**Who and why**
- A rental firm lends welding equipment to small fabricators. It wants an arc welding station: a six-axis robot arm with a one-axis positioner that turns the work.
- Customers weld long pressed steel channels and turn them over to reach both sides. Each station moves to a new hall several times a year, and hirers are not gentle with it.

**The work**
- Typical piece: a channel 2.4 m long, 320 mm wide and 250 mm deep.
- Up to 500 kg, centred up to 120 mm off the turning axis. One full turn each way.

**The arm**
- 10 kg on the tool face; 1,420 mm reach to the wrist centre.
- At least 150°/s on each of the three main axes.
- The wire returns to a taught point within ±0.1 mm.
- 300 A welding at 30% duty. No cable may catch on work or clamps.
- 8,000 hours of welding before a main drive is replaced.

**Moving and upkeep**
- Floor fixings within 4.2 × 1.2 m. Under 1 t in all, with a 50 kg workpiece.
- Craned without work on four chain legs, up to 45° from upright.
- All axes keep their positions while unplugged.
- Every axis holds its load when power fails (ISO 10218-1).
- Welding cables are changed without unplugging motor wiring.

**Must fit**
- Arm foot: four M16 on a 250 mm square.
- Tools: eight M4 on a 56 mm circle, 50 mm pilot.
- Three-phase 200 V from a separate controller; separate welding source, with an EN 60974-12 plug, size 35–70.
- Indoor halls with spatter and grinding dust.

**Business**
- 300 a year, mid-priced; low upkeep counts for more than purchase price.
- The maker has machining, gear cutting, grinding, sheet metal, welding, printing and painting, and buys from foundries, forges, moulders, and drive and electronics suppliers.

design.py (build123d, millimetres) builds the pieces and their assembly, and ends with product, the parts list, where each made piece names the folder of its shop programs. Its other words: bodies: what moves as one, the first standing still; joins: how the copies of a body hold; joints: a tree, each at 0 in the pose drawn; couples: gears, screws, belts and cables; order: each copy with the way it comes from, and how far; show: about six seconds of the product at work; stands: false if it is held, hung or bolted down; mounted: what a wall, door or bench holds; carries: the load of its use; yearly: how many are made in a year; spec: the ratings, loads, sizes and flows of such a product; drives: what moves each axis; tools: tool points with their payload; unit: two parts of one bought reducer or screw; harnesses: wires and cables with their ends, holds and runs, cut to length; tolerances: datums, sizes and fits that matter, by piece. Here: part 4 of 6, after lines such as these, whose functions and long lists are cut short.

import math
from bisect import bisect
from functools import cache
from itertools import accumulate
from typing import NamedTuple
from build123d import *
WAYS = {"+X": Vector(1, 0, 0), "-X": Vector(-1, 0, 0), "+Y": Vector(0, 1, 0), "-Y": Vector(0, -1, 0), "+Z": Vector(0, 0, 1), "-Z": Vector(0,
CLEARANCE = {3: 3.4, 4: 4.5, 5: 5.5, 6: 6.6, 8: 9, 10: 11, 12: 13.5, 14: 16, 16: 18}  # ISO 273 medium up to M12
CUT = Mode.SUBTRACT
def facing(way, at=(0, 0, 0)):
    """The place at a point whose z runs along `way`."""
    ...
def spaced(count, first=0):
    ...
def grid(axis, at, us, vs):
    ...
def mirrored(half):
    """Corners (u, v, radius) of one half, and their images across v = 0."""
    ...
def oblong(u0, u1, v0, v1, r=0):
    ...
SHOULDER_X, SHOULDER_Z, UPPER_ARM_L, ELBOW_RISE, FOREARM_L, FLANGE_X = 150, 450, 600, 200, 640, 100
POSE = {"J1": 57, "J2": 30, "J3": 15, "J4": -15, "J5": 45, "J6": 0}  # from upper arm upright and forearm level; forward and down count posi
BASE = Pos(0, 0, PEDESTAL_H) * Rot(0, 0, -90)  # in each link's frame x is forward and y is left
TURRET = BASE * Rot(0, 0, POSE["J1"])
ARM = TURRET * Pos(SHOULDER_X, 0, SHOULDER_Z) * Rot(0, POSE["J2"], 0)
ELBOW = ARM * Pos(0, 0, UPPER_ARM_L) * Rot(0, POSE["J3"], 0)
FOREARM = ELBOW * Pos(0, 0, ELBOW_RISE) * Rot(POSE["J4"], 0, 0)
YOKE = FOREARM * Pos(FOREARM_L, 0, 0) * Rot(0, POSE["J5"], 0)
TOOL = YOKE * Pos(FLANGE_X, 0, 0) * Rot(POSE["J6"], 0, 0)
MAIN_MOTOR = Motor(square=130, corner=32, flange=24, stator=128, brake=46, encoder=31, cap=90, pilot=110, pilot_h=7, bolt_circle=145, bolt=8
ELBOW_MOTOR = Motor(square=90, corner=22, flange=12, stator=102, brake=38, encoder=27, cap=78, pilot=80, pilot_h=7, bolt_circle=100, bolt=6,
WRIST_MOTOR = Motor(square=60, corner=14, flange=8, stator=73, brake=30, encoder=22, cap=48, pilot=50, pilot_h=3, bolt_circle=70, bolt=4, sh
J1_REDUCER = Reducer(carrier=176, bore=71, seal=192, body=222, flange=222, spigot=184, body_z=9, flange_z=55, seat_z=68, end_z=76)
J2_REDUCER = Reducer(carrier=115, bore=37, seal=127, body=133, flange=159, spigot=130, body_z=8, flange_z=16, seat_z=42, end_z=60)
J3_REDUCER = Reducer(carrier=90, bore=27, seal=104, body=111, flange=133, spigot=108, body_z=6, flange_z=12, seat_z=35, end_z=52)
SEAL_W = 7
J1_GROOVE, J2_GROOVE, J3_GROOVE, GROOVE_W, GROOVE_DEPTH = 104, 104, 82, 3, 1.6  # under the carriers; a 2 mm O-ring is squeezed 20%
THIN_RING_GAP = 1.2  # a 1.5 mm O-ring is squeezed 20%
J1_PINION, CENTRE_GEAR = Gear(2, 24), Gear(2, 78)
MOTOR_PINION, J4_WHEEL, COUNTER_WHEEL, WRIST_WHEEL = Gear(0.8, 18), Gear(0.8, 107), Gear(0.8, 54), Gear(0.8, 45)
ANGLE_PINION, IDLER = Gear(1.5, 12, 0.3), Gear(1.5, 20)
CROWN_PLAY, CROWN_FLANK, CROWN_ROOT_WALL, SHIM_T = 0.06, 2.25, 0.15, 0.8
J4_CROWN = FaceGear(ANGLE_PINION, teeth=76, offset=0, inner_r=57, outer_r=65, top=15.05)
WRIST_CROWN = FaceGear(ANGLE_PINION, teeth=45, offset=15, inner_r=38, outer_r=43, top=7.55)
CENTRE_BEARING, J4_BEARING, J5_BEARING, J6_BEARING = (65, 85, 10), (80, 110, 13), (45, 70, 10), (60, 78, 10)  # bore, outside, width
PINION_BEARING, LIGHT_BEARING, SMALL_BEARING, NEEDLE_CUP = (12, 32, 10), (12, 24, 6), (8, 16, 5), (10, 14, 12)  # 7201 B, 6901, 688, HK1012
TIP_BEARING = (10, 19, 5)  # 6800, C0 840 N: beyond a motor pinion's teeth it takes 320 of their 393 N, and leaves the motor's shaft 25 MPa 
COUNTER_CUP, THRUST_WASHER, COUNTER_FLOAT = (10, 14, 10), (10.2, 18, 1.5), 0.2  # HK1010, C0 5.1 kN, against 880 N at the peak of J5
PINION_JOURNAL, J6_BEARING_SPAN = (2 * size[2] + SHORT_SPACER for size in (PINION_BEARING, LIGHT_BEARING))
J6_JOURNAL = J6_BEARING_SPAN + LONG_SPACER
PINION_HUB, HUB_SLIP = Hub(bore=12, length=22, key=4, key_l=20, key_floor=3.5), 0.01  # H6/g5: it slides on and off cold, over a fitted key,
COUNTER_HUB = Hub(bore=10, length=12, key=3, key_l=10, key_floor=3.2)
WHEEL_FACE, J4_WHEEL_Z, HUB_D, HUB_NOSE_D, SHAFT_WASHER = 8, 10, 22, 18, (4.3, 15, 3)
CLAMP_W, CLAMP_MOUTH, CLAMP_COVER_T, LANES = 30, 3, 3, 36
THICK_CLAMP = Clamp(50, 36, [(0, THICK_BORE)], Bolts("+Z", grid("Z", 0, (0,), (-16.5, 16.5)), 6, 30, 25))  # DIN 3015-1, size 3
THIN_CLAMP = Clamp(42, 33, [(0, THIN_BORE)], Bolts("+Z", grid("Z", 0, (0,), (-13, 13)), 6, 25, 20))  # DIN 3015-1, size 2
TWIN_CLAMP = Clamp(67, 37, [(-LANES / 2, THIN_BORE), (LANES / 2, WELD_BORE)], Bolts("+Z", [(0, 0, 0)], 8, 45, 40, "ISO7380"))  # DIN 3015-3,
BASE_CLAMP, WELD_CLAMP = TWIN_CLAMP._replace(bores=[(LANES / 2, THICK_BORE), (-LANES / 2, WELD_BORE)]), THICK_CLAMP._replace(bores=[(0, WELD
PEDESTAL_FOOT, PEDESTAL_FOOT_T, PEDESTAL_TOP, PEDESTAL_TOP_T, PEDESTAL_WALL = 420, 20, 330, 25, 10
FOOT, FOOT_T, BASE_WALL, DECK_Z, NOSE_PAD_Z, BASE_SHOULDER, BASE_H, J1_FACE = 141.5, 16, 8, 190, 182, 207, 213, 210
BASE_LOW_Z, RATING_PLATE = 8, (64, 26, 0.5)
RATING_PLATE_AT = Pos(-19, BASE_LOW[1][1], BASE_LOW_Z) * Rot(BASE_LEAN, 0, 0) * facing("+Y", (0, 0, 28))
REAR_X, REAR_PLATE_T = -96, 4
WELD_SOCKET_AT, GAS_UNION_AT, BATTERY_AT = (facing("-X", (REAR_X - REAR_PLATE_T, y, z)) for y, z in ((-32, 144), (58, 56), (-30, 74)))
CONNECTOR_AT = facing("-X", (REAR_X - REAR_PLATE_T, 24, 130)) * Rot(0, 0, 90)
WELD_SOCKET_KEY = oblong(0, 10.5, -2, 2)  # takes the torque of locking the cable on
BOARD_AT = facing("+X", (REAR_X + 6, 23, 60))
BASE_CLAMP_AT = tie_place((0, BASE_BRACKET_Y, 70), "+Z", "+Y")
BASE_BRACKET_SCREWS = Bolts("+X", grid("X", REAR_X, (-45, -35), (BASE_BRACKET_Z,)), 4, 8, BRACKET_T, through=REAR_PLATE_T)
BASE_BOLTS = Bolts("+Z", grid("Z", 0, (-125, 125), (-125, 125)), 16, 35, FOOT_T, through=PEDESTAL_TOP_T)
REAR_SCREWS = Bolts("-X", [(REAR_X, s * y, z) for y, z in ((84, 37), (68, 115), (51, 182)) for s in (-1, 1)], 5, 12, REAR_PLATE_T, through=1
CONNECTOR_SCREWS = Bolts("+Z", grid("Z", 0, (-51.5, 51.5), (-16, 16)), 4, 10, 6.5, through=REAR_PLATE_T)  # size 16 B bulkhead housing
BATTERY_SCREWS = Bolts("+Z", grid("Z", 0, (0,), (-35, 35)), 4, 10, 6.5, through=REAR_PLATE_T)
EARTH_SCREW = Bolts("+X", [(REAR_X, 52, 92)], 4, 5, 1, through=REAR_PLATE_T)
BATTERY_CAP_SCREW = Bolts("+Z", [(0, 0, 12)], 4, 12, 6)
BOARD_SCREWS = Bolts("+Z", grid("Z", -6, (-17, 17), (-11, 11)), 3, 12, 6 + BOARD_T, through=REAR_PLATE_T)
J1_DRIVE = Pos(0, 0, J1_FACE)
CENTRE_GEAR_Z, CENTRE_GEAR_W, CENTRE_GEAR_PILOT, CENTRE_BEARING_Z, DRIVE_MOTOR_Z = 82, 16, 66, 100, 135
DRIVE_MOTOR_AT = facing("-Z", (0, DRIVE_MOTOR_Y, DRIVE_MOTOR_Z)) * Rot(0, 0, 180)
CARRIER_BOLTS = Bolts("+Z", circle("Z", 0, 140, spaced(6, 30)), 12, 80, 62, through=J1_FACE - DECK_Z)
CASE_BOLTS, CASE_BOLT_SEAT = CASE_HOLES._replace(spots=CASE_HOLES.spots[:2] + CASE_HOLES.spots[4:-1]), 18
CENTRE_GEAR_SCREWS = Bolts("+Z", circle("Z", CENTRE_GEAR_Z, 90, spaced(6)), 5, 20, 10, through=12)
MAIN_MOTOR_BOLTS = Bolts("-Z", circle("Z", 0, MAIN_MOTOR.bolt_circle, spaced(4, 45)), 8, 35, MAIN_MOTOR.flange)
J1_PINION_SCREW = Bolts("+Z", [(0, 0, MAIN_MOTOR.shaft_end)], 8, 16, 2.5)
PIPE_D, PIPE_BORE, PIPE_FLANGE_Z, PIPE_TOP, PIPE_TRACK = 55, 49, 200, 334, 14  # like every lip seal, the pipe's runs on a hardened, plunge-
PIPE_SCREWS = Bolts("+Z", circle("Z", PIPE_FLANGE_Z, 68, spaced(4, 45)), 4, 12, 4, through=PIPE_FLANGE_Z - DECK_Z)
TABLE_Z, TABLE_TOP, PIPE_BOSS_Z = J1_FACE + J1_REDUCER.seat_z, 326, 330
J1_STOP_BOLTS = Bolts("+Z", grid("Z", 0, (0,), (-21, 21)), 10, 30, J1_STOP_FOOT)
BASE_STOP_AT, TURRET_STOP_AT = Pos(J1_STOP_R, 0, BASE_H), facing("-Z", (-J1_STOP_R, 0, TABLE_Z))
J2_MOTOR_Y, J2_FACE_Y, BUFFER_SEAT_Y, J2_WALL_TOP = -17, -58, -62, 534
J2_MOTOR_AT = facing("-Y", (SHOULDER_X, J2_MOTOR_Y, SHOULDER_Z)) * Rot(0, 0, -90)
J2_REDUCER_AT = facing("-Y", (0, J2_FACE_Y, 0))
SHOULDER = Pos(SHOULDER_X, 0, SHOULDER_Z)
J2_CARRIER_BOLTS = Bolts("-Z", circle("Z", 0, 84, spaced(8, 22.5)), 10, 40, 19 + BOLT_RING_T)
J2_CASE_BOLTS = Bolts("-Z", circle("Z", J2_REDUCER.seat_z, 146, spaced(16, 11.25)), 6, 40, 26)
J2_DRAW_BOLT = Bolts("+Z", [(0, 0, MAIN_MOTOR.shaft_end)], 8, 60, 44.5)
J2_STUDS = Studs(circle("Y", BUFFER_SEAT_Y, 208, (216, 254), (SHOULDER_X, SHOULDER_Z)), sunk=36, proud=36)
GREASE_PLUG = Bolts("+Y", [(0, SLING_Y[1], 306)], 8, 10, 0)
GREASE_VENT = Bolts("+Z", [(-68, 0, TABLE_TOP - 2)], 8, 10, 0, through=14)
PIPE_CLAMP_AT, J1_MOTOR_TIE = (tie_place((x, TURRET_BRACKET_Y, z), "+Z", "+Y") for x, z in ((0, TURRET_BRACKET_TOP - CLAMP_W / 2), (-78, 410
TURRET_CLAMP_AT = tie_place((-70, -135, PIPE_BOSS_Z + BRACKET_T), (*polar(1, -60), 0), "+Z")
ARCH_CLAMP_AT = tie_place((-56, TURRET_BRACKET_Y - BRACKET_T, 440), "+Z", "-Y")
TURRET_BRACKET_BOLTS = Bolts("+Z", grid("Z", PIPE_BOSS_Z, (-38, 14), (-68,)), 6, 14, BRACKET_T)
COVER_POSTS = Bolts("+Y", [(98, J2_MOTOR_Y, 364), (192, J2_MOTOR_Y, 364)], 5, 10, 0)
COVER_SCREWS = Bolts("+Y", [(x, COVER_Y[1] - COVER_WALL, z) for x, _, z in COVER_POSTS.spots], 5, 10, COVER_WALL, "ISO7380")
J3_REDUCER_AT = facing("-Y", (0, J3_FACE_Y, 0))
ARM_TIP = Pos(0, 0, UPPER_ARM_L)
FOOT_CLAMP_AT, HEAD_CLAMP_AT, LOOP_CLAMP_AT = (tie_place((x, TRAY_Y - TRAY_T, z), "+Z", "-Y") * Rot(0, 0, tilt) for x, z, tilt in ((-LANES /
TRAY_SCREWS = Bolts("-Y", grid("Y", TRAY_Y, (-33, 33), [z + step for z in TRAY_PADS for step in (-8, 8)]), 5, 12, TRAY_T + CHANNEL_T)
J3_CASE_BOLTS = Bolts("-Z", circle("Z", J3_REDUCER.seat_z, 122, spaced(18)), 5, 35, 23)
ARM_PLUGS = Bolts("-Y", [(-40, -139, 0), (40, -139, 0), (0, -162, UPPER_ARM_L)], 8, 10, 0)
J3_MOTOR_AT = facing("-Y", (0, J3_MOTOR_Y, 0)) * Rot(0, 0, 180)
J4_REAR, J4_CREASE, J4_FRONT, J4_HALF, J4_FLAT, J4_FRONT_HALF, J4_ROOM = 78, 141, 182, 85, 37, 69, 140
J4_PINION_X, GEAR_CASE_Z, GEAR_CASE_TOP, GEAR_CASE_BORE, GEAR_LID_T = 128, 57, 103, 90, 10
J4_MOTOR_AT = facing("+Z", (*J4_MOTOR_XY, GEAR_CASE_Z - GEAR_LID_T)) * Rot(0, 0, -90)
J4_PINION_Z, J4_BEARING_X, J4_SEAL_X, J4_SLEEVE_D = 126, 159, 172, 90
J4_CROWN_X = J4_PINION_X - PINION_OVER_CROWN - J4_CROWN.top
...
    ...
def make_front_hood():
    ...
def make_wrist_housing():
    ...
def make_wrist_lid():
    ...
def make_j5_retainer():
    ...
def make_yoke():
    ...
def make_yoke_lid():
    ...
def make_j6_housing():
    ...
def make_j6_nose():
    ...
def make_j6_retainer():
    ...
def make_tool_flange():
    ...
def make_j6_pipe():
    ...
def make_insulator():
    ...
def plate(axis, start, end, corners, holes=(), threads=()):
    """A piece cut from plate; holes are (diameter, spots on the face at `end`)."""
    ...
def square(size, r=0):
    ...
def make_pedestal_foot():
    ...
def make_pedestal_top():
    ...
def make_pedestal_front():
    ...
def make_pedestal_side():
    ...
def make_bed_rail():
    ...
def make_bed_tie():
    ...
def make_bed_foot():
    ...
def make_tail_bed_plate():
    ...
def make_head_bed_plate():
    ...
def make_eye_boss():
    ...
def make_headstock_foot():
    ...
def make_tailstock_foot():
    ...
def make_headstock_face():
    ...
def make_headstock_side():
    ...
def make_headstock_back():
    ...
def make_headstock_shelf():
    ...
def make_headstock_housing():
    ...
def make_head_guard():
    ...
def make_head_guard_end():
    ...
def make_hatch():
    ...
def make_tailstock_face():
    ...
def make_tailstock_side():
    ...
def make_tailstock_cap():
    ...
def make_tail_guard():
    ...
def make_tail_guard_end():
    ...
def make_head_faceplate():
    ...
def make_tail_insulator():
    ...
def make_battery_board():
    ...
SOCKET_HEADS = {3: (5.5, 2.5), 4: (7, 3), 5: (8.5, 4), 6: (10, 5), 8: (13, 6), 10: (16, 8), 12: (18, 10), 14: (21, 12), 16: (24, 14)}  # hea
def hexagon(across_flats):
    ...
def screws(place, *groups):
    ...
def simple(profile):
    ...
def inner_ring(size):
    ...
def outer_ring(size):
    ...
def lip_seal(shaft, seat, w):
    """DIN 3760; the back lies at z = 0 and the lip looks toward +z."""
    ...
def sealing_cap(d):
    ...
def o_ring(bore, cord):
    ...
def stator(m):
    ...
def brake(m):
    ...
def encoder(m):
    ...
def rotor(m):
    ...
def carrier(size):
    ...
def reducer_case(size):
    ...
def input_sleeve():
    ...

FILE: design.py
def input_gear(m, size, draw):
    end = m.shaft_end + draw.grip
    with BuildPart() as part:
        turned([(m.shaft, m.pilot_h + 1), (size.bore - 1, m.pilot_h + 1), (size.bore - 1, end, 2), (CLEARANCE[draw.d], end), (CLEARANCE[draw.d], m.shaft_end + 0.5), (m.shaft, m.shaft_end + 0.5)])
        keyway(m.shaft, m.key, m.pilot_h + 1, m.shaft_end)
    return part.part


@cache
def parallel_key(hub=PINION_HUB):
    half, reach = hub.key / 2 - 0.005, hub.key_l / 2 - 0.05
    with BuildPart() as part:
        prism("X", hub.key_floor, hub.key_floor + hub.key, oblong(-half, half, -reach, reach, half))
    return part.part


def shaft_washer(journal):
    bore, d, t = SHAFT_WASHER
    return Pos(0, 0, -journal - PINION_HUB.length) * simple(ring(bore, d, -t, 0))


def shim_ring(bore, d):
    return simple(ring(bore + 0.1, d - 0.1, 0, SHIM_T))


def buffer(studs):
    bore = studs.d - 0.5  # stretched on
    return simple([(bore, 0), (studs.buffer, 0), (studs.buffer, studs.proud - 1, 1.5), (bore, studs.proud - 1)])


def on_studs(place, studs, part):
    return [place * facing("-Y", s) * part for s in studs.spots]


def at_spots(place, bolts, part):
    return [place * facing(bolts.way, s) * part for s in bolts.spots]


@cache
def sight_glass():
    with BuildPart() as part:
        turned([(0, -6), (16, -6), (16, 0), (22, 0), (22, 4, 1), (14, 4), (13, 2.5), (0, 2.5)])
    return part.part


def eye_bolt():
    with BuildPart() as part:
        turned([(0, -EYE_SHANK_L), (EYE_THREAD, -EYE_SHANK_L, 1), (EYE_THREAD, 0), (EYE_COLLAR, 0), (EYE_COLLAR - 2, 8), (EYE_THREAD, 14), (0, 14)])
        with Locations((0, 0, EYE_H - EYE_RING / 2)):
            Torus((EYE_RING + EYE_BORE) / 4, (EYE_RING - EYE_BORE) / 4, rotation=(90, 0, 0))
    return part.part


NUT_H = 14.8


@cache
def hex_nut(d=16, across_flats=24, height=NUT_H):
    with BuildPart() as part:
        prism("Z", 0, height, hexagon(across_flats))
        bored("-Z", [(0, 0, 0)], (d, height))
    return part.part


PANEL_REACH = 16  # of the welding socket and the gas union, behind their shoulders


def weld_socket():
    with BuildPart() as part:
        turned([(0, -PANEL_REACH), (16, -PANEL_REACH, 0.8), (16, 0), (28, 0), (28, 5), (25, 7), (25, 26, 1), (21, 26), (21, 8), (13, 8), (13, 24, 1), (0, 24)])
        prism("Z", 0.5 - REAR_PLATE_T, 0, WELD_SOCKET_KEY)
    return part.part


def gas_union():
    with BuildPart() as part:
        prism("Z", 0, 5, hexagon(17))
        turned(rod(12, -PANEL_REACH, 14, 0.6))
        bored("+Z", [(0, 0, 14)], (6, 12), (4, 14 + PANEL_REACH))
    return part.part


def cover_post():
    length = COVER_SCREWS.spots[0][1] - J2_MOTOR_Y
    with BuildPart() as part:
        prism("Z", 0, length, hexagon(10))
        turned(rod(5, -10, 0))
        bored("+Z", [(0, 0, length)], (5, 10))
    return part.part


@cache
def bulkhead_connector():
    with BuildPart() as part:
        prism("Z", 0, CONNECTOR_SCREWS.grip, oblong(-56.5, 56.5, -21.5, 21.5, 4))
        prism("Z", 5, 29, oblong(-46.5, 46.5, -21.5, 21.5, 5))
        prism("Z", -16, 0, oblong(-39, 39, -17, 17, 2))
        prism("Z", 20, 29, oblong(-43, 43, -18, 18, 3), CUT)
        for side in (-1, 1):
            for y in (-23.5, 21.5):
                prism("Y", y, y + 2, [(side * 18, 10, 3), (side * 34, 10, 3), (side * 46, 36, 2), (side * 36, 42, 2), (side * 18, 24, 3)])
        cleared(CONNECTOR_SCREWS)
    return part.part


CELL_SPOTS = grid("Z", -39, (-13.6, 13.6), (-13.6, 13.6))


def battery_case():
    with BuildPart() as part:
        prism("Z", -42, 12, square(56.5, 8))
        prism("Z", 0, BATTERY_SCREWS.grip, oblong(-10, 10, -41, 41, 6))
        bored("-Z", CELL_SPOTS, (26.4, 51))
        cleared(BATTERY_SCREWS)
        tapped(BATTERY_CAP_SCREW)
    return part.part


def battery_cap():
    with BuildPart() as part:
        drafted("Z", 12, 18, square(56.5, 8), edge=2)
        for x, y, _ in CELL_SPOTS:
            turned(rod(10, 11, 12), Pos(x, y, 0))
        cleared(BATTERY_CAP_SCREW)
    return part.part


FEEDER_LID_Y = 22


def feeder_outline():
    (x0, x1), (z0, z1) = FEEDER_X, FEEDER_Z
    return [(x0, z0, 6), (x1, z0, 6), (x1, z1 - 22, 10), (x1 - 22, z1, 10), (x0 + 25, z1, 10), (x0, z1 - 14, 6)]


def lid_catches(mode):
    for x in (-120, -15):
        turned([(0, 0), (5, 0), (5, 4), (9, 4), (9, 8), (0, 8)], facing("-Y", (x, FEEDER_LID_Y, 215)), mode)


def feeder_threads():
    return *FEEDER_BOLTS, GUIDE_SCREW, POWER_PIN_SCREW, *clamp_threads((THICK_CLAMP, HOSE_CLAMP_AT))


def wire_feeder():
    with BuildPart() as part:
        prism("Y", *FEEDER_Y, feeder_outline())
        prism("Y", FEEDER_LID_Y, FEEDER_Y[1], oblong(*FEEDER_X, 170, FEEDER_Z[1]), CUT)
        turned(rod(FEEDER_NOSE_D, FEEDER_X[1], FEEDER_X[1] + FEEDER_NOSE_L), J4_AXIS)
        turned(rod(11, -4, 0), Pos(GUIDE_SCREW.spots[0]))
        turned(rod(GUIDE_D + 0.2, *GUIDE_X), J4_AXIS, CUT)
        turned(rod(POWER_PIN_D, *POWER_PIN_X), J4_AXIS, CUT)
        turned([(4, 0), (14, 0), (14, 6), (20, 6, 0.5), (20, 24, 1), (11, 24), (11, 8), (4, 8)], facing("-X", (FEEDER_X[0], 0, ELBOW_RISE)))  # quick coupling for the wire's conduit
        turned([(0, 0), (74, 0), (70, 16, 3), (0, 16)], facing("-Y", (-55, FEEDER_Y[0], 212)))
        x, y, z = HOSE_CLAMP_AT.position
        folded("Y", y - CLAMP_W / 2, y + CLAMP_W / 2, [(FEEDER_X[0] + 5, z + 40), (x, z + 40), (x, z)], FEEDER_T, FEEDER_T)
        extrude(HOSE_CLAMP_AT * Face(outline("Z", 0, clamp_foot(WELD_CLAMP))), FEEDER_T, dir=WAYS["+X"])
        lid_catches(CUT)
        bored("+Z", POWER_PIN_SCREW.spots, (10, 0), above=40)
        tapped(*feeder_threads())
    return part.part


def feeder_lid():
    with BuildPart() as part:
        prism("Y", FEEDER_LID_Y, FEEDER_Y[1], feeder_outline())
        prism("Y", FEEDER_LID_Y, FEEDER_Y[1], oblong(*FEEDER_X, 170, FEEDER_Z[1]), Mode.INTERSECT)
        lid_catches(Mode.ADD)
    return part.part

def torch_mount():
    bellows = [p for z in range(34, 70, 8) for p in ((54, z), (70, z + 4))]
    with BuildPart() as part:
        turned([(GAS_WAY, INSULATOR_T), (INSULATOR_D, INSULATOR_T), (INSULATOR_D, INSULATOR_T + 10, 1), (54, INSULATOR_T + 10), *bellows, (54, 74), (64, 76), (62, 105), (34, MOUNT_END), (20, MOUNT_END), (20, MOUNT_END - 16), (GAS_WAY, MOUNT_END - 16)])
        cleared(MOUNT_SCREWS.seen_from(facing("+X")), head=8, rise=100)
    return part.part


NECK_TURN = Pos(0, 0, NECK_BEND_X) * Rot(0, NECK_ANGLE, 0)


def torch_neck():
    with BuildPart() as part:
        with BuildLine():
            FilletPolyline((0, 0, MOUNT_END - 16), (0, 0, NECK_BEND_X), (NECK_TURN * Pos(0, 0, 45)).position, radius=80)
        with BuildSketch(Plane.XY.offset(MOUNT_END - 16)):
            Circle(10)
            Circle(GAS_WAY / 2, mode=CUT)
        sweep()
    return part.part


def gas_nozzle():
    """Nozzle, diffuser and contact tip, with the wire standing out."""
    end = NECK_TIP - 15
    with BuildPart() as part:
        turned([(GAS_WAY, 45), (24, 45, 1), (24, end - 18), (18, end), (15, end), (19, end - 20), (19, end - 36), (8, end - 36), (8, end - 20), (6, end), (1.2, end), (1.2, NECK_TIP), (0, NECK_TIP),
                (0, end - 24), (GAS_WAY, end - 24)])
        turned(rod(3, -5, 5), facing("+X", (0, 0, end - 29)), CUT)
    return part.part


def flange_bearing():
    with BuildPart() as part:
        prism("Z", 0, TAIL_BEARING_T, square(TAIL_BEARING_SQUARE, 16))
        turned([(0, 16), (116, 16), (108, 40, 2), (0, 40)])
        turned([(0, 0), (63.1, 0), (63.1, 14.9), (76.1, 14.9), (76.1, 29.1), (63.1, 29.1), (63.1, 40), (0, 40)], mode=CUT)
        bored("-Z", TAIL_BEARING_BOLTS.spots, (BUSH_D, TAIL_BEARING_T))
    return part.part


def bearing_insert():
    with BuildPart() as part:
        turned([(TAIL_SHAFT_D + 0.02, 3), (63, 3), (63, 15), (76, 15), (76, 29), (63, 29), (63, 54), (TAIL_SHAFT_D + 0.02, 54)])
        tapped(INSERT_SCREW)
    return part.part


def set_screw(b):
    with BuildPart() as part:
        turned(rod(b.d, DOG[1] - b.length, 0, 0.8))
        turned(rod(DOG[0], -b.length, DOG[1] - b.length))
        prism("Z", -0.4 * b.d, 0, hexagon(b.d / 2), CUT)
    return part.part


def under_heads(place, bolts, part):
    return at_spots(place, bolts, Pos(0, 0, bolts.grip - WASHERS[bolts.d][2]) * part)


@cache
def bolt_washer(bolt=12):
    bore, d, t = WASHERS[bolt]
    return simple(ring(bore, d, 0, t))


@cache
def insulating_bush(bolt=12):
    hole, collar, length = BUSHES[bolt]
    return simple([(bolt + 0.2, 0), (collar, 0), (collar, -BUSH_COLLAR), (hole - 0.1, -BUSH_COLLAR), (hole - 0.1, -length), (bolt + 0.2, -length)])


@cache
def stock_shim():
    return plate("Z", 0, STOCK_SHIM_T, [(x, y, r) for y, x, r in mirrored([(25, 25, 3), (-25, 25, 3), (-25, 6.5, 0), (6.5, 6.5, 6.5)])])


@cache
def dowel_pin():
    return simple(rod(PIN_D, 0, PIN_L, 1))


def earth_brush():
    with BuildPart() as part:
        prism("Z", 0, 10, oblong(-34, 34, 82, 108, 4))
        prism("X", -15, 15, [(82, 10), (108, 10), (108, 46, 6), (15, 46), (15, 16), (82, 16)])
        turned([(0, 0), (24, 0), (24, 8), (13, 8), (13, 30, 1), (0, 30)], facing("+Y", (0, 108, 26)))
        turned(rod(TAIL_SHAFT_D + 0.06, 10, 50), mode=CUT)
        cleared(BRUSH_BOLTS)
    return part.part


def wire_clamp():
    (x, y, z), roof = WIRE_CLAMP, WIRE_CLAMP_SCREW.spots[0][2]
    with BuildPart() as part:
        prism("X", x - 6, x + 6, oblong(-46, y + 8, z - 8, roof, 3))
        bored("+X", [(x + 6, y, z)], (WIRE_CLAMP_BORE, 12))
        tapped(WIRE_CLAMP_SCREW)
    return part.part


def cable_clamp(clamp):
    foot, middle = clamp_foot(clamp), clamp.high / 2
    with BuildPart() as part:
        prism("Z", 0, clamp.high, foot)
        for y, d in clamp.bores:
            bored("+X", [(CLAMP_W / 2, y, middle)], (d, CLAMP_W))
        fillet([e for e in part.edges() if e.is_closed], CLAMP_MOUTH)
        for side in (-1, 1):
            prism("X", -CLAMP_W, CLAMP_W, oblong(side * (clamp.across / 2 - 4), side * clamp.across, middle - 0.3, middle + 0.3), CUT)
        cleared(clamp.screws, head=SOCKET_HEADS[clamp.screws.d][0] + 0.5, rise=clamp.high)
    return part.part


@cache
def clamp_cover():
    top = TWIN_CLAMP.high + CLAMP_COVER_T
    return plate("Z", TWIN_CLAMP.high, top, clamp_foot(TWIN_CLAMP), [(CLEARANCE[TWIN_CLAMP.screws.d], [(0, 0, top)])])


def rating_plate():
    w, h, t = RATING_PLATE
    return plate("Z", 0, t, oblong(-w / 2, w / 2, -h / 2, h / 2, 1))


def needle_cup(size):
    bore, d, w = size
    return simple(ring(bore + 0.03, d, 0, w))


def coupling():
    with BuildPart() as part:
        turned([(WRIST_MOTOR.shaft, 7), (18, 7, 0.5), (18, 35, 0.5), (SMALL_BEARING[0], 35), (SMALL_BEARING[0], 21), (WRIST_MOTOR.shaft, 21)])
        keyway(WRIST_MOTOR.shaft, WRIST_MOTOR.key, 7, 21)
    return part.part


# ---------------------------------------------------------------- where the shafts stand, with their teeth in mesh
def in_mesh(place, gear, other_place, other):
    """The place turned about its z until its gear's gap faces the other's tooth."""
    seen = place.inverse() * other_place
    toward = math.degrees(math.atan2(seen.position.Y, seen.position.X))
    tooth = (seen * Pos(1, 0, 0)).position - seen.position
    lag = toward + 180 - math.degrees(math.atan2(tooth.Y, tooth.X))
    return place * Rot(0, 0, toward + (180 + lag * other.teeth) / gear.teeth)


def up(z):
    return Pos(0, 0, z)


FLIP = Rot(180, 0, 0)
J1_CASE, J1_CARRIER = TURRET * J1_DRIVE, BASE * J1_DRIVE
J1_STOPS = BASE * BASE_STOP_AT, TURRET * TURRET_STOP_AT
J2_CASE, J2_CARRIER = ARM * J2_REDUCER_AT, TURRET * SHOULDER * J2_REDUCER_AT
J3_CASE, J3_CARRIER = ARM * ARM_TIP * J3_REDUCER_AT, ELBOW * J3_REDUCER_AT
M1, M2, M3, M4, M5, M6, M7 = J1_CASE * DRIVE_MOTOR_AT, TURRET * J2_MOTOR_AT, ELBOW * J3_MOTOR_AT, ELBOW * J4_MOTOR_AT, FOREARM * J5_MOTOR_AT, FOREARM * J6_MOTOR_AT, HEAD_DRIVE * DRIVE_MOTOR_AT
J4_BORE, WRIST = ELBOW * J4_AXIS, FOREARM * facing("-Y", (FOREARM_L, 0, 0))
J4_PINION = ELBOW * Pos(J4_PINION_X, 0, J4_PINION_Z) * Rot(0, 0, -POSE["J4"] * J4_CROWN.teeth / ANGLE_PINION.teeth)
J5_PINION = FOREARM * facing("+X", (J5_PINION_X, *J5_SHAFT)) * Rot(0, 0, POSE["J5"] * WRIST_CROWN.teeth / ANGLE_PINION.teeth)
J6_PINION = FOREARM * facing("+X", (J6_PINION_X, *J6_SHAFT)) * Rot(0, 0, -(POSE["J5"] + CROSS_TURN) * WRIST_CROWN.teeth / ANGLE_PINION.teeth)
CROSS, IDLER_AT, J6_BORE, FLANGE = YOKE * CROSS_SHAFT_AT, YOKE * facing("+Y", (IDLER_X, YOKE_FLOOR_Y + 0.1, 0)), YOKE * facing("+X"), TOOL * facing("+X")
COUNTER = in_mesh(FOREARM * facing("+X", (WRIST_FACE, *COUNTERSHAFT)), MOTOR_PINION, J5_PINION, WRIST_WHEEL)
DRIVE = in_mesh(FOREARM * facing("+X", (WRIST_FACE, *J6_MOTOR)), MOTOR_PINION, J6_PINION, WRIST_WHEEL)
R1, R7 = in_mesh(M1, J1_PINION, J1_CASE, CENTRE_GEAR), in_mesh(M7, J1_PINION, HEAD_DRIVE, CENTRE_GEAR)
R4, R5 = in_mesh(M4, MOTOR_PINION, J4_PINION, J4_WHEEL), in_mesh(M5, MOTOR_PINION, COUNTER, COUNTER_WHEEL)
SIDES = (-1, 1)
TWIN_CLAMPS = BASE * BASE_CLAMP_AT, TURRET * TURRET_CLAMP_AT, ARM * FOOT_CLAMP_AT
THICK_CLAMPS = TURRET * PIPE_CLAMP_AT, TURRET * ARCH_CLAMP_AT, ARM * LOOP_CLAMP_AT, ELBOW * HOSE_CLAMP_AT
THIN_CLAMPS = ELBOW * ELBOW_CLAMP_AT, ARM * HEAD_CLAMP_AT
CLAMP_Z = WORK_TOP - WORK_DEPTH
SEAT_BARS = [STATION * Pos(x, 0, WORK_TOP) for x in CLAMPS_X]
CLAMP_RODS = [STATION * Pos(x, s * FRAME_RAIL_Y, 0) for x in CLAMPS_X for s in SIDES]

if __name__ == "__main__":
    assembly = Compound(children=[
        # Pedestal and base
        Location() * make_pedestal_foot(),  # Pedestal foot-1
        *[up(PEDESTAL_FOOT_T) * Rot(0, 0, a) * make_pedestal_front() for a in spaced(2)],  # Pedestal front
        *[up(PEDESTAL_FOOT_T) * Rot(0, 0, a) * make_pedestal_side() for a in spaced(2)],  # Pedestal side
        BASE * make_pedestal_top(),  # Pedestal top-1
        BASE * make_base(),  # Base-1
        *screws(BASE, BASE_BOLTS),  # Base bolt
        BASE * RATING_PLATE_AT * rating_plate(),  # Rating plate-1
        BASE * up(PIPE_FLANGE_Z) * make_j1_pipe(),  # J1 pipe-1
        BASE * up(PIPE_FLANGE_Z) * make_pipe_liner(),  # Pipe liner-1
        BASE * up(PIPE_FLANGE_Z - 5) * o_ring(52.6, 1.5),  # Pipe O-ring-1
        *screws(BASE, PIPE_SCREWS),  # Pipe screw
        BASE * make_connector_plate(),  # Connector plate-1
        *screws(BASE, REAR_SCREWS),  # Rear screw
        BASE * CONNECTOR_AT * bulkhead_connector(),  # Connector-1
        *screws(BASE * CONNECTOR_AT, CONNECTOR_SCREWS),  # Connector screw
        BASE * BATTERY_AT * battery_case(),  # Battery case-1
        *[BASE * BATTERY_AT * Pos(s) * simple(rod(26.2, 0, 50, 0.5)) for s in CELL_SPOTS],  # Cell
        BASE * BATTERY_AT * battery_cap(),  # Battery cap-1
        *screws(BASE * BATTERY_AT, BATTERY_SCREWS),  # Battery case screw
        *screws(BASE * BATTERY_AT, BATTERY_CAP_SCREW),  # Battery cap screw
        BASE * WELD_SOCKET_AT * weld_socket(),  # Weld socket-1
        BASE * WELD_SOCKET_AT * up(-REAR_PLATE_T - 8) * hex_nut(16, 24, 8),  # Weld socket nut-1
        BASE * GAS_UNION_AT * gas_union(),  # Gas union-1
        BASE * GAS_UNION_AT * up(-REAR_PLATE_T - 6) * hex_nut(12, 18, 6),  # Gas union nut-1
        *screws(BASE, EARTH_SCREW),  # Earth screw
        BASE * make_base_bracket(),  # Base bracket-1
        *screws(BASE, BASE_BRACKET_SCREWS),  # Base bracket screw
        BASE * BOARD_AT * make_battery_board(),  # Battery board-1
        *at_spots(BASE * BOARD_AT, BOARD_SCREWS, simple(ring(3.2, 6, 0, 6))),  # Board spacer
        *screws(BASE * BOARD_AT, BOARD_SCREWS),  # Board screw
        # J1 and turret
        TURRET * make_turret(),  # Turret-1
        J1_CARRIER * carrier(J1_REDUCER),  # J1 carrier-1
        J1_CASE * reducer_case(J1_REDUCER),  # J1 reducer case-1
        J1_CASE * input_sleeve(),  # J1 input sleeve-1
        J1_CASE * up(J1_REDUCER.body_z) * lip_seal(J1_REDUCER.carrier, J1_REDUCER.seal, SEAL_W),  # J1 oil seal-1
        J1_CARRIER * up(-GROOVE_DEPTH / 2) * o_ring(J1_GROOVE - 4, 2),  # Carrier O-ring-1
        *screws(J1_CARRIER, CARRIER_BOLTS),  # J1 carrier bolt
        J1_CASE * up(J1_REDUCER.seat_z + 4) * o_ring(180.8, 2),  # Case O-ring-1
        *screws(J1_CASE, CASE_BOLTS),  # J1 case bolt
        J1_CASE * up(CENTRE_GEAR_Z) * make_centre_gear(),  # Centre gear-1
        *screws(J1_CASE, CENTRE_GEAR_SCREWS),  # J1 gear screw
        J1_CASE * up(CENTRE_BEARING_Z) * inner_ring(CENTRE_BEARING),  # Centre bearing inner-1
        J1_CASE * up(CENTRE_BEARING_Z) * outer_ring(CENTRE_BEARING),  # Centre bearing outer-1
        M1 * stator(MAIN_MOTOR),  # J1 motor-1
        M1 * brake(MAIN_MOTOR),  # J1 brake-1
        M1 * encoder(MAIN_MOTOR),  # J1 encoder-1
        R1 * rotor(MAIN_MOTOR),  # J1 rotor-1
        M1 * up(MAIN_MOTOR.pilot_h / 2) * o_ring(106.8, 2),  # Motor O-ring-1
        *screws(M1, MAIN_MOTOR_BOLTS),  # J1 motor bolt
        R1 * make_main_pinion(),  # Main pinion-1
        R1 * simple(ring(8.4, 24, 44, 46)),  # Pinion washer-1
        *screws(R1, J1_PINION_SCREW),  # Main pinion screw
        TURRET * up(PIPE_BOSS_Z) * FLIP * lip_seal(PIPE_D, 72, SEAL_W),  # Pipe seal-1
        TURRET * make_turret_bracket(),  # Turret bracket-1
        *screws(TURRET, TURRET_BRACKET_BOLTS),  # Turret bracket bolt
        *screws(TURRET, GREASE_PLUG),  # Grease plug
        *screws(TURRET, GREASE_VENT),  # Grease vent
        *on_studs(TURRET, J2_STUDS, make_j2_stop_stud()),  # J2 stop stud
        *on_studs(TURRET, J2_STUDS, buffer(J2_STUDS)),  # J2 buffer
        *[place * make_j1_stop() for place in J1_STOPS],  # J1 stop
        *[s for place in J1_STOPS for s in screws(place, J1_STOP_BOLTS)],  # J1 stop bolt
        TURRET * make_shoulder_cover(),  # Shoulder cover-1
        *at_spots(TURRET, COVER_POSTS, cover_post()),  # Cover post
        *screws(TURRET, COVER_SCREWS),  # Cover screw
        # J2 and upper arm
        ARM * make_upper_arm(),  # Upper arm-1
        J2_CARRIER * carrier(J2_REDUCER),  # J2 carrier-1
        J2_CASE * reducer_case(J2_REDUCER),  # J2 reducer case-1
        J2_CASE * up(J2_REDUCER.body_z) * lip_seal(J2_REDUCER.carrier, J2_REDUCER.seal, SEAL_W),  # J2 oil seal-1
        M2 * input_gear(MAIN_MOTOR, J2_REDUCER, J2_DRAW_BOLT),  # J2 input gear-1
        J2_CASE * up(J2_REDUCER.seat_z + 4) * o_ring(126.8, 2),  # J2 O-ring-1
        J2_CARRIER * up(-GROOVE_DEPTH / 2) * o_ring(J2_GROOVE - 4, 2),  # Carrier O-ring-2
        J2_CARRIER * make_j2_bolt_ring(),  # J2 bolt ring-1
        *screws(J2_CARRIER, J2_CARRIER_BOLTS),  # J2 carrier bolt
        *screws(J2_CASE, J2_CASE_BOLTS),  # J2 case bolt
        M2 * stator(MAIN_MOTOR),  # J2 motor-1
        M2 * brake(MAIN_MOTOR),  # J2 brake-1
        M2 * encoder(MAIN_MOTOR),  # J2 encoder-1
        M2 * rotor(MAIN_MOTOR),  # J2 rotor-1
        *screws(M2, J2_DRAW_BOLT),  # J2 draw bolt
        *screws(M2, MAIN_MOTOR_BOLTS),  # J2 motor bolt
        M2 * up(MAIN_MOTOR.pilot_h / 2) * o_ring(106.8, 2),  # Motor O-ring-2
        *screws(ARM, ARM_PLUGS),  # Arm plug
        ARM * make_cable_tray(),  # Cable tray-1
        ARM * make_cable_cover(),  # Cable cover-1
        *screws(ARM, TRAY_SCREWS),  # Tray screw
        # J3 and elbow casing
        ELBOW * make_elbow_casing(),  # Elbow casing-1
        J3_CARRIER * carrier(J3_REDUCER),  # J3 carrier-1
        J3_CASE * reducer_case(J3_REDUCER),  # J3 reducer case-1
        J3_CASE * up(J3_REDUCER.body_z) * lip_seal(J3_REDUCER.carrier, J3_REDUCER.seal, SEAL_W),  # J3 oil seal-1
        M3 * input_gear(ELBOW_MOTOR, J3_REDUCER, J3_DRAW_BOLT),  # J3 input gear-1
        J3_CASE * up(J3_REDUCER.seat_z + 4) * o_ring(104.8, 2),  # J3 O-ring-1
        J3_CARRIER * up(-GROOVE_DEPTH / 2) * o_ring(J3_GROOVE - 4, 2),  # J3 carrier O-ring-1
        *screws(ELBOW, J3_GREASE_VENT),  # J3 grease vent
        J3_CARRIER * make_j3_bolt_ring(),  # J3 bolt ring-1
        *screws(J3_CARRIER, J3_CARRIER_BOLTS),  # J3 carrier bolt
        *screws(J3_CASE, J3_CASE_BOLTS),  # J3 case bolt
        M3 * stator(ELBOW_MOTOR),  # J3 motor-1
        M3 * brake(ELBOW_MOTOR),  # J3 brake-1
        M3 * encoder(ELBOW_MOTOR),  # J3 encoder-1
        M3 * rotor(ELBOW_MOTOR),  # J3 rotor-1
        *screws(M3, J3_DRAW_BOLT),  # J3 draw bolt
        *screws(M3, ELBOW_MOTOR_BOLTS),  # J3 motor bolt
        M3 * up(ELBOW_MOTOR.pilot_h / 2) * o_ring(76.8, 2),  # J3 motor O-ring-1
        *on_studs(ELBOW, J3_STUD, make_j3_stop_stud()),  # J3 stop stud
        *on_studs(ELBOW, J3_STUD, buffer(J3_STUD)),  # J3 buffer
        ELBOW * make_elbow_bracket(),  # Elbow bracket-1
        *screws(ELBOW, ELBOW_BRACKET_BOLTS),  # Elbow bracket bolt
        ELBOW * make_feeder_bracket(),  # Feeder bracket-1
        *screws(ELBOW, SHELF_BOLTS),  # Shelf bolt
        ELBOW * wire_feeder(),  # Wire feeder-1
        ELBOW * feeder_lid(),  # Feeder lid-1
        J4_BORE * make_guide_tube(),  # Guide tube-1
        *screws(ELBOW, GUIDE_SCREW),  # Guide screw
        J4_BORE * simple(ring(GAS_WAY, POWER_PIN_D, *POWER_PIN_X, 0.8)),  # Power pin-1
        *screws(ELBOW, POWER_PIN_SCREW),  # Power pin screw
        *[ELBOW * Pos(0, y, 0) * make_feeder_insulator() for y in (FEEDER_Y[0] - FEEDER_INSULATOR_T, FEEDER_Y[1])],  # Feeder insulator
        *[s for bolts in FEEDER_BOLTS for s in under_heads(ELBOW, bolts, insulating_bush(bolts.d))],  # Feeder bush
        *[s for bolts in FEEDER_BOLTS for s in under_heads(ELBOW, bolts, bolt_washer(bolts.d))],  # Feeder washer
        *screws(ELBOW, *FEEDER_BOLTS),  # Feeder bolt
        # Cable clamps
        TWIN_CLAMPS[0] * cable_clamp(BASE_CLAMP),  # Base clamp-1
        *[place * cable_clamp(TWIN_CLAMP) for place in TWIN_CLAMPS[1:]],  # Twin clamp
        *[place * clamp_cover() for place in TWIN_CLAMPS],  # Twin clamp plate
        *[s for place in TWIN_CLAMPS for s in screws(place, TWIN_CLAMP.screws)],  # Twin clamp screw
        THICK_CLAMPS[0] * cable_clamp(THICK_CLAMP),  # Harness clamp-1
        *[place * cable_clamp(WELD_CLAMP) for place in THICK_CLAMPS[1:]],  # Weld cable clamp
        *[s for place in THICK_CLAMPS for s in screws(place, THICK_CLAMP.screws)],  # Cable clamp screw
        *[place * cable_clamp(THIN_CLAMP) for place in THIN_CLAMPS],  # Elbow clamp
        *[s for place in THIN_CLAMPS for s in screws(place, THIN_CLAMP.screws)],  # Elbow clamp screw
        # J4
        ELBOW * make_j4_gear_lid(),  # J4 gear lid-1
        ELBOW * Pos(GEAR_LID_DOWEL[0]) * up(-6) * simple(rod(DOWEL_D, 0, 12, 0.3)),  # Gear lid dowel-1
        *screws(ELBOW, GEAR_LID_SCREWS),  # Gear lid screw
        *screws(ELBOW, J4_DRAIN_PLUG),  # J4 drain plug
        ELBOW * make_j4_motor_guard(),  # J4 motor guard-1
        *screws(ELBOW, GUARD_SCREWS),  # Guard screw
        M4 * stator(WRIST_MOTOR),  # J4 motor-1
        M4 * brake(WRIST_MOTOR),  # J4 brake-1
        M4 * encoder(WRIST_MOTOR),  # J4 encoder-1
        R4 * rotor(WRIST_MOTOR),  # J4 rotor-1
        M4 * up(WRIST_MOTOR.pilot_h + THIN_RING_GAP / 2) * o_ring(41, 1.5),  # Wrist motor O-ring-1
        *screws(M4, WRIST_MOTOR_BOLTS),  # J4 motor bolt
        R4 * make_wrist_pinion(),  # Wrist pinion-1

        *screws(R4, WRIST_PINION_SCREW),  # Wrist pinion screw
        M4 * up(TIP_BEARING_Z) * inner_ring(TIP_BEARING),  # Tip bearing inner-1
        M4 * up(TIP_BEARING_Z) * outer_ring(TIP_BEARING),  # Tip bearing outer-1
        J4_PINION * make_j4_pinion_shaft(),  # J4 pinion shaft-1
        J4_PINION * up(-PINION_JOURNAL - PINION_HUB.length) * make_j4_wheel(),  # J4 wheel-1
        J4_PINION * up(-PINION_BEARING[2]) * make_short_spacer(),  # Short spacer-1
        J4_PINION * up(-PINION_BEARING[2]) * make_outer_spacer(),  # Outer spacer-1
        *[J4_PINION * up(-z) * inner_ring(PINION_BEARING) for z in (PINION_BEARING[2], PINION_JOURNAL)],  # J4 pinion bearing inner
        *[J4_PINION * up(-z) * outer_ring(PINION_BEARING) for z in (PINION_BEARING[2], PINION_JOURNAL)],  # J4 pinion bearing outer
        J4_PINION * up(key_middle(PINION_JOURNAL)) * parallel_key(),  # Key-1
        J4_PINION * shaft_washer(PINION_JOURNAL),  # Shaft washer-1
        *screws(J4_PINION, end_screw(PINION_JOURNAL)),  # Shaft screw
        *at_spots(ELBOW, J4_KEEPER_SCREWS, simple(ring(4.3, 12, 0, 1))),  # Keeper washer
        *screws(ELBOW, J4_KEEPER_SCREWS),  # Keeper screw
        FOREARM * make_forearm(),  # Forearm-1
        FOREARM * facing("+X", (J4_CROWN_X, 0, 0)) * make_j4_face_gear(),  # J4 face gear-1
        FOREARM * facing("+X", (SPINDLE_X[0] - SHIM_T, 0, 0)) * make_j4_shim(),  # J4 shim-1
        FOREARM * facing("+X", (J4_SEAL_X, 0, 0)) * make_j4_seal_sleeve(),  # J4 seal sleeve-1
        FOREARM * facing("+X", (SPINDLE_X[0], 0, 0)) * make_j4_spindle(),  # J4 spindle-1
        FOREARM * facing("+X", (SPINDLE_X[0] - 50, 0, 0)) * make_j4_pipe(),  # J4 pipe-1
        FOREARM * facing("+X", (SPINDLE_X[1] - THIN_RING_GAP / 2, 0, 0)) * o_ring(SPINDLE_GROOVE[0], 1.5),  # Forearm O-ring-1
        *screws(FOREARM, FOREARM_BOLTS),  # Forearm bolt
        J4_BORE * up(J4_BEARING_X) * inner_ring(J4_BEARING),  # J4 bearing inner-1
        J4_BORE * up(J4_BEARING_X) * outer_ring(J4_BEARING),  # J4 bearing outer-1
        J4_BORE * up(J4_SEAL_X) * make_j4_retainer(),  # J4 retainer-1
        J4_BORE * up(J4_SEAL_X - THIN_RING_GAP / 2) * o_ring(J4_BEARING[1], 1.5),  # J4 retainer O-ring-1
        *screws(J4_BORE, J4_RETAINER_SCREWS),  # J4 retainer screw
        J4_BORE * up(J4_FRONT) * FLIP * lip_seal(J4_SLEEVE_D, 105, SEAL_W),  # J4 oil seal-1
        J4_BORE * up(J4_REAR) * make_j4_rear_plate(),  # J4 rear plate-1
        J4_BORE * up(J4_REAR + 3 + THIN_RING_GAP / 2) * o_ring(143, 1.5),  # J4 plate O-ring-1
        *screws(J4_BORE, J4_PLATE_SCREWS),  # J4 plate screw
        J4_BORE * up(J4_REAR - J4_PLATE_T) * lip_seal(J4_PIPE_D, 72, SEAL_W),  # J4 rear seal-1
        *at_spots(ELBOW, J4_SIGHT_GLASS, sight_glass()),  # Sight glass
        *screws(ELBOW, J4_OIL_PLUG),  # Oil plug
        # Forearm, with the drives of J5 and J6
        FOREARM * make_motor_housing(),  # Motor housing-1
        *screws(FOREARM, MID_BOLTS),  # Mid bolt
        *[FOREARM * facing("+X", (MID_FACE - 6, *s)) * simple(rod(DOWEL_D, 0, 12, 0.3)) for s in DOWEL_SPOTS],  # Mid dowel
        FOREARM * make_motor_plate(),  # Motor plate-1
        *[FOREARM * facing("+X", (PLATE_FACE - 6, *s)) * simple(rod(DOWEL_D, 0, 24, 0.3)) for s in DOWEL_SPOTS],  # Wrist dowel
        FOREARM * make_wrist_housing(),  # Wrist housing-1
        *screws(FOREARM, WRIST_BOLTS),  # Wrist bolt
        FOREARM * wire_clamp(),  # Wire clamp-1
        *screws(FOREARM, WIRE_CLAMP_SCREW),  # Wire clamp screw
        FOREARM * make_left_lid(),  # Left lid-1
        *screws(FOREARM, LEFT_LID_SCREWS),  # Left lid screw
        FOREARM * make_side_lid(),  # Side lid-1
        *screws(FOREARM, SIDE_LID_SCREWS),  # Side lid screw
        FOREARM * make_forearm_hood(),  # Forearm hood-1
        FOREARM * make_front_hood(),  # Front hood-1
        *screws(FOREARM, *HOOD_SCREWS, *FRONT_HOOD_SCREWS),  # Hood screw
        FOREARM * make_wrist_lid(),  # Wrist lid-1
        *screws(FOREARM, WRIST_LID_SCREWS),  # Wrist lid screw
        *at_spots(FOREARM, WRIST_SIGHT_GLASS, sight_glass()),  # Sight glass
        *screws(FOREARM, WRIST_OIL_PLUG),  # Wrist oil plug
        *at_spots(FOREARM, WRIST_KEEPER_SCREW, simple(ring(4.3, 12, 0, 1))),  # Keeper washer
        *screws(FOREARM, WRIST_KEEPER_SCREW),  # Keeper screw
        M5 * stator(WRIST_MOTOR),  # J5 motor-1
        M5 * brake(WRIST_MOTOR),  # J5 brake-1
        M5 * encoder(WRIST_MOTOR),  # J5 encoder-1
        R5 * rotor(WRIST_MOTOR),  # J5 rotor-1
        M5 * up(WRIST_MOTOR.pilot_h + THIN_RING_GAP / 2) * o_ring(41, 1.5),  # Wrist motor O-ring-2
        *screws(M5, WRIST_MOTOR_BOLTS),  # J5 motor bolt
        R5 * make_wrist_pinion(),  # Wrist pinion-2
        *screws(R5, WRIST_PINION_SCREW),  # Wrist pinion screw
        M5 * up(TIP_BEARING_Z) * inner_ring(TIP_BEARING),  # Tip bearing inner-2
        M5 * up(TIP_BEARING_Z) * outer_ring(TIP_BEARING),  # Tip bearing outer-2
        COUNTER * make_countershaft(),  # Countershaft-1
        COUNTER * up(COUNTER_WHEEL_Z) * make_counter_wheel(),  # Counter wheel-1
        COUNTER * up(COUNTER_WHEEL_Z + COUNTER_HUB.length / 2) * parallel_key(COUNTER_HUB),  # Counter key-1
        COUNTER * up(-SMALL_BEARING[2]) * inner_ring(SMALL_BEARING),  # Counter bearing inner-1
        COUNTER * up(-SMALL_BEARING[2]) * outer_ring(SMALL_BEARING),  # Counter bearing outer-1
        COUNTER * up(COUNTER_SPAN) * needle_cup(COUNTER_CUP),  # Counter needle bearing-1
        COUNTER * up(COUNTER_SPAN) * simple(ring(*THRUST_WASHER[:2], -THRUST_WASHER[2], 0)),  # Counter thrust washer-1
        J5_PINION * make_j5_pinion_shaft(),  # J5 pinion shaft-1
        J5_PINION * up(-PINION_JOURNAL - PINION_HUB.length) * make_wrist_wheel(),  # Wrist wheel-1
        J5_PINION * up(-PINION_BEARING[2]) * make_short_spacer(),  # Short spacer-2
        J5_PINION * up(-PINION_BEARING[2]) * make_outer_spacer(),  # Outer spacer-2
        *[J5_PINION * up(-z) * inner_ring(PINION_BEARING) for z in (PINION_BEARING[2], PINION_JOURNAL)],  # J5 pinion bearing inner
        *[J5_PINION * up(-z) * outer_ring(PINION_BEARING) for z in (PINION_BEARING[2], PINION_JOURNAL)],  # J5 pinion bearing outer
        J5_PINION * up(key_middle(PINION_JOURNAL)) * parallel_key(),  # Key-2
        J5_PINION * shaft_washer(PINION_JOURNAL),  # Shaft washer-2
        *screws(J5_PINION, end_screw(PINION_JOURNAL)),  # Shaft screw
        M6 * stator(WRIST_MOTOR),  # J6 motor-1
        M6 * brake(WRIST_MOTOR),  # J6 brake-1
        M6 * encoder(WRIST_MOTOR),  # J6 encoder-1
        M6 * rotor(WRIST_MOTOR),  # J6 rotor-1
        *screws(M6, WRIST_MOTOR_BOLTS),  # J6 motor bolt
        M6 * coupling(),  # Coupling-1
        DRIVE * make_drive_shaft(),  # Drive shaft-1
        DRIVE * make_drive_pinion(),  # Drive pinion-1
        DRIVE * facing("+X", (-DRIVE_HUB / 2, 0, DRIVE_PIN_Z)) * simple(ring(1.2, DRIVE_PIN_D + 0.04, 0, DRIVE_HUB)),  # Drive pin-1
        DRIVE * up(PLATE_FACE - WRIST_FACE) * lip_seal(SMALL_BEARING[0], 14, 4),  # Drive seal-1
        DRIVE * up(-SMALL_BEARING[2]) * inner_ring(SMALL_BEARING),  # Drive bearing inner-1
        DRIVE * up(-SMALL_BEARING[2]) * outer_ring(SMALL_BEARING),  # Drive bearing outer-1
        J6_PINION * make_j6_pinion_shaft(),  # J6 pinion shaft-1
        J6_PINION * up(-J6_JOURNAL - PINION_HUB.length) * make_wrist_wheel(),  # Wrist wheel-2
        J6_PINION * up(-LIGHT_BEARING[2]) * make_short_spacer(),  # Short spacer-3
        J6_PINION * up(-J6_BEARING_SPAN) * make_long_spacer(),  # Long spacer-1
        *[J6_PINION * up(-z) * inner_ring(LIGHT_BEARING) for z in (LIGHT_BEARING[2], J6_BEARING_SPAN)],  # J6 pinion bearing inner
        *[J6_PINION * up(-z) * outer_ring(LIGHT_BEARING) for z in (LIGHT_BEARING[2], J6_BEARING_SPAN)],  # J6 pinion bearing outer
        J6_PINION * up(key_middle(J6_JOURNAL)) * parallel_key(),  # Key-3
        J6_PINION * shaft_washer(J6_JOURNAL),  # Shaft washer-3
        *screws(J6_PINION, end_screw(J6_JOURNAL)),  # Shaft screw
        # J5 and yoke
        YOKE * make_yoke(),  # Yoke-1
        YOKE * J5_CROWN_AT * make_j5_face_gear(),  # J5 face gear-1
        YOKE * facing("-Y", (0, CROWN_ROOM_Y, 0)) * shim_ring(J5_BEARING[0], 55),  # J5 shim-1
        YOKE * facing("+Y", (0, CROWN_ROOM_Y + J5_BEARING[2], 0)) * make_j5_seal_sleeve(),  # J5 seal sleeve-1
        *[YOKE * facing("-Y", s) * up(-8) * simple(rod(DOWEL_D, 0, 24, 0.3)) for s in J5_CROWN_DOWELS],  # J5 gear dowel
        *screws(YOKE, J5_CROWN_BOLTS),  # J5 gear bolt
        FOREARM * J5_RETAINER_AT * FLIP * inner_ring(J5_BEARING),  # J5 bearing inner-1
        FOREARM * J5_RETAINER_AT * FLIP * outer_ring(J5_BEARING),  # J5 bearing outer-1
        FOREARM * J5_RETAINER_AT * make_j5_retainer(),  # J5 retainer-1
        *screws(FOREARM, J5_RETAINER_SCREWS),  # J5 retainer screw
        WRIST * up(-WRIST_INNER_Y) * lip_seal(J5_SLEEVE_D, 62, 5),  # J5 oil seal-1
        YOKE * make_yoke_lid(),  # Yoke lid-1
        *[YOKE * facing("-Y", s) * up(-YOKE_LID_T) * simple(rod(DOWEL_D, 0, 12, 0.3)) for s in YOKE_LID_DOWELS],  # Yoke lid dowel
        *screws(YOKE, *YOKE_LID_SCREWS),  # Yoke lid screw
        CROSS * make_cross_shaft(),  # Cross shaft-1
        YOKE * J6_CROWN_AT * make_j6_face_gear(),  # J6 face gear-1
        CROSS * up(-CROSS_JOURNAL) * shim_ring(12, 18),  # J6 shim-1
        *[CROSS * up(z) * inner_ring(LIGHT_BEARING) for z in (-LIGHT_BEARING[2], LID_PAD_Y - CROSS_SHOULDER_Y)],  # Cross bearing inner
        *[CROSS * up(z) * outer_ring(LIGHT_BEARING) for z in (-LIGHT_BEARING[2], LID_PAD_Y - CROSS_SHOULDER_Y)],  # Cross bearing outer
        CROSS * up(LID_PAD_Y - CROSS_SHOULDER_Y + LIGHT_BEARING[2]) * shim_ring(17, 24),  # Preload shim-1
        CROSS * up(key_middle(CROSS_JOURNAL)) * parallel_key(),  # Key-4
        CROSS * shaft_washer(CROSS_JOURNAL),  # Shaft washer-4
        *screws(CROSS, end_screw(CROSS_JOURNAL)),  # Shaft screw
        IDLER_AT * make_idler(),  # Idler-1
        IDLER_AT * up(0.15) * needle_cup(NEEDLE_CUP),  # Idler needle bearing-1
        IDLER_AT * up(-0.1 - IDLER_PIN_SUNK) * simple(rod(NEEDLE_CUP[0] + 0.01, 0, IDLER_PIN_L, 0.4)),  # Idler pin-1
        # J6 and torch
        YOKE * make_j6_housing(),  # J6 housing-1
        YOKE * make_j6_nose(),  # J6 nose-1
        *[YOKE * facing("+X", (YOKE_FRONT - 6, *s)) * simple(rod(DOWEL_D, 0, 12, 0.3)) for s in YOKE_DOWELS],  # Yoke dowel
        *screws(YOKE, YOKE_BOLTS),  # Yoke bolt
        *screws(YOKE, NOSE_SCREWS),  # Nose screw
        YOKE * J6_RETAINER_AT * make_j6_retainer(),  # J6 retainer-1
        *screws(YOKE, J6_RETAINER_SCREWS),  # J6 retainer screw
        FLANGE * make_tool_flange(),  # Tool flange-1
        *[J6_BORE * up(J6_BEARING_X + z) * inner_ring(J6_BEARING) for z in (J6_BEARING[2], 0)],  # J6 bearing inner
        *[J6_BORE * up(J6_BEARING_X + z) * outer_ring(J6_BEARING) for z in (J6_BEARING[2], 0)],  # J6 bearing outer
        J6_BORE * up(NOSE_END) * FLIP * lip_seal(FLANGE_D, 76, SEAL_W),  # J6 oil seal-1
        J6_BORE * up(YOKE_FRONT) * lip_seal(J6_PIPE_D, 56, 4),  # J6 rear seal-1
        TOOL * FLANGE_CROWN_AT * make_flange_gear(),  # Flange gear-1
        FLANGE * up(J6_BEARING_X - SHIM_T - FLANGE_X) * make_flange_shim(),  # Flange shim-1
        *screws(TOOL, FLANGE_SCREWS),  # Flange screw
        J6_BORE * up(YOKE_FRONT + 0.5) * make_j6_pipe(),  # J6 pipe-1
        FLANGE * make_insulator(),  # Insulator-1
        *screws(TOOL, INSULATOR_SCREWS),  # Insulator screw
        FLANGE * torch_mount(),  # Torch mount-1
        FLANGE * torch_neck(),  # Torch neck-1
        FLANGE * NECK_TURN * gas_nozzle(),  # Gas nozzle-1
        *screws(TOOL, MOUNT_SCREWS),  # Mount screw
        # Positioner bed and stocks
        *[STATION * Pos(x, 0, 0) * make_bed_foot() for x in BED_TIES],  # Bed foot
        *[STATION * Pos(BED_MID, s * BED_RAIL_Y, BED_FOOT_T + BED_TUBE[1] / 2) * make_bed_rail() for s in SIDES],  # Bed rail
        *[STATION * Pos(x, 0, BED_FOOT_T + BED_TUBE[1] / 2) * Rot(0, 0, 90) * make_bed_tie() for x in BED_TIES],  # Bed tie
        STATION * make_tail_bed_plate(),  # Tail bed plate-1
        STATION * make_head_bed_plate(),  # Head bed plate-1
        *[STATION * Pos(s) * up(-BED_PLATE_T) * make_eye_boss() for s in EYE_SPOTS],  # Eye boss
        *[STATION * Pos(x, y, z) * Rot(0, 0, math.degrees(math.atan2(y, x - CRANE_HOOK_X))) * eye_bolt() for x, y, z in EYE_SPOTS],  # Eye bolt
        *[s for bolts in (HEAD_FOOT_BOLTS, TAIL_FOOT_BOLTS) for s in at_spots(STATION, bolts, stock_shim())],  # Stock shim
        *[STATION * Pos(s) * up(-PIN_L) * dowel_pin() for s in HEAD_DOWELS + TAIL_DOWELS],  # Stock dowel
        STATION * make_headstock_foot(),  # Headstock foot-1
        STATION * make_headstock_face(),  # Headstock face-1
        *[STATION * Pos(0, s * (STOCK_HALF - 15), 0) * make_headstock_side() for s in SIDES],  # Headstock side
        STATION * make_headstock_back(),  # Headstock back-1
        STATION * make_headstock_shelf(),  # Headstock shelf-1
        *screws(STATION, HEAD_FOOT_BOLTS),  # Headstock bolt
        HEAD_DRIVE * make_headstock_housing(),  # Headstock housing-1
        *screws(HEAD_DRIVE, HEAD_HOUSING_BOLTS),  # Housing bolt
        *[HEAD_DRIVE * facing("-Z", s) * up(FACE_T - PIN_L) * dowel_pin() for s in HOUSING_DOWELS],  # Housing dowel
        HEAD_DRIVE * up(PIPE_BOSS_Z - J1_FACE) * sealing_cap(72),  # End cap-1
        STATION * HEAD_CONNECTOR_AT * bulkhead_connector(),  # Connector-2
        *screws(STATION * HEAD_CONNECTOR_AT, CONNECTOR_SCREWS),  # Head connector screw
        STATION * HEAD_BATTERY_AT * battery_case(),  # Battery case-2
        *[STATION * HEAD_BATTERY_AT * Pos(s) * simple(rod(26.2, 0, 50, 0.5)) for s in CELL_SPOTS],  # Cell
        STATION * HEAD_BATTERY_AT * battery_cap(),  # Battery cap-2
        *screws(STATION * HEAD_BATTERY_AT, BATTERY_SCREWS),  # Battery case screw
        *screws(STATION * HEAD_BATTERY_AT, BATTERY_CAP_SCREW),  # Battery cap screw
        *screws(STATION, HEAD_EARTH_SCREW),  # Head earth screw
        *screws(HEAD_DRIVE, HEAD_GREASE_PLUGS),  # Head grease plug
        STATION * make_head_guard(),  # Head guard-1
        STATION * make_head_guard_end(),  # Head guard end-1
        *screws(STATION, *HEAD_GUARD_SCREWS),  # Head guard screw
        STATION * make_hatch(),  # Hatch-1
        *at_spots(STATION, HATCH_SCREWS, up(-WELD_NUT_H) * hex_nut(4, 9, WELD_NUT_H)),  # Hatch nut
        *screws(STATION, HATCH_SCREWS),  # Hatch screw
        STATION * make_tailstock_foot(),  # Tailstock foot-1
        *[STATION * Pos(x, 0, 0) * make_tailstock_face() for x in (0, TAIL_DEPTH + TAIL_T)],  # Tailstock face
        *[STATION * Pos(0, s * (STOCK_HALF - 15), 0) * make_tailstock_side() for s in SIDES],  # Tailstock side
        STATION * make_tailstock_cap(),  # Tailstock cap-1
        *screws(STATION, TAIL_FOOT_BOLTS),  # Tailstock bolt
        TAIL_FACE_AT * make_tail_insulator(),  # Tail insulator-1
        TAIL_BEARING_AT * flange_bearing(),  # Tail bearing-1
        *under_heads(TAIL_FACE_AT, TAIL_BEARING_BOLTS, insulating_bush()),  # Insulating bush
        *under_heads(TAIL_FACE_AT, TAIL_BEARING_BOLTS, bolt_washer()),  # Bolt washer
        *screws(TAIL_FACE_AT, TAIL_BEARING_BOLTS),  # Tail bearing bolt
        BRUSH_AT * earth_brush(),  # Earth brush-1
        *screws(BRUSH_AT, BRUSH_BOLTS),  # Brush bolt
        STATION * make_tail_guard(),  # Tail guard-1
        STATION * make_tail_guard_end(),  # Tail guard end-1
        *screws(STATION, *TAIL_GUARD_SCREWS),  # Tail guard screw
        # Positioner frame and drive
        HEAD_PLATE_AT * make_head_faceplate(),  # Head faceplate-1
        HEAD_PLATE_AT * up(4) * sealing_cap(40),  # Faceplate cap-1
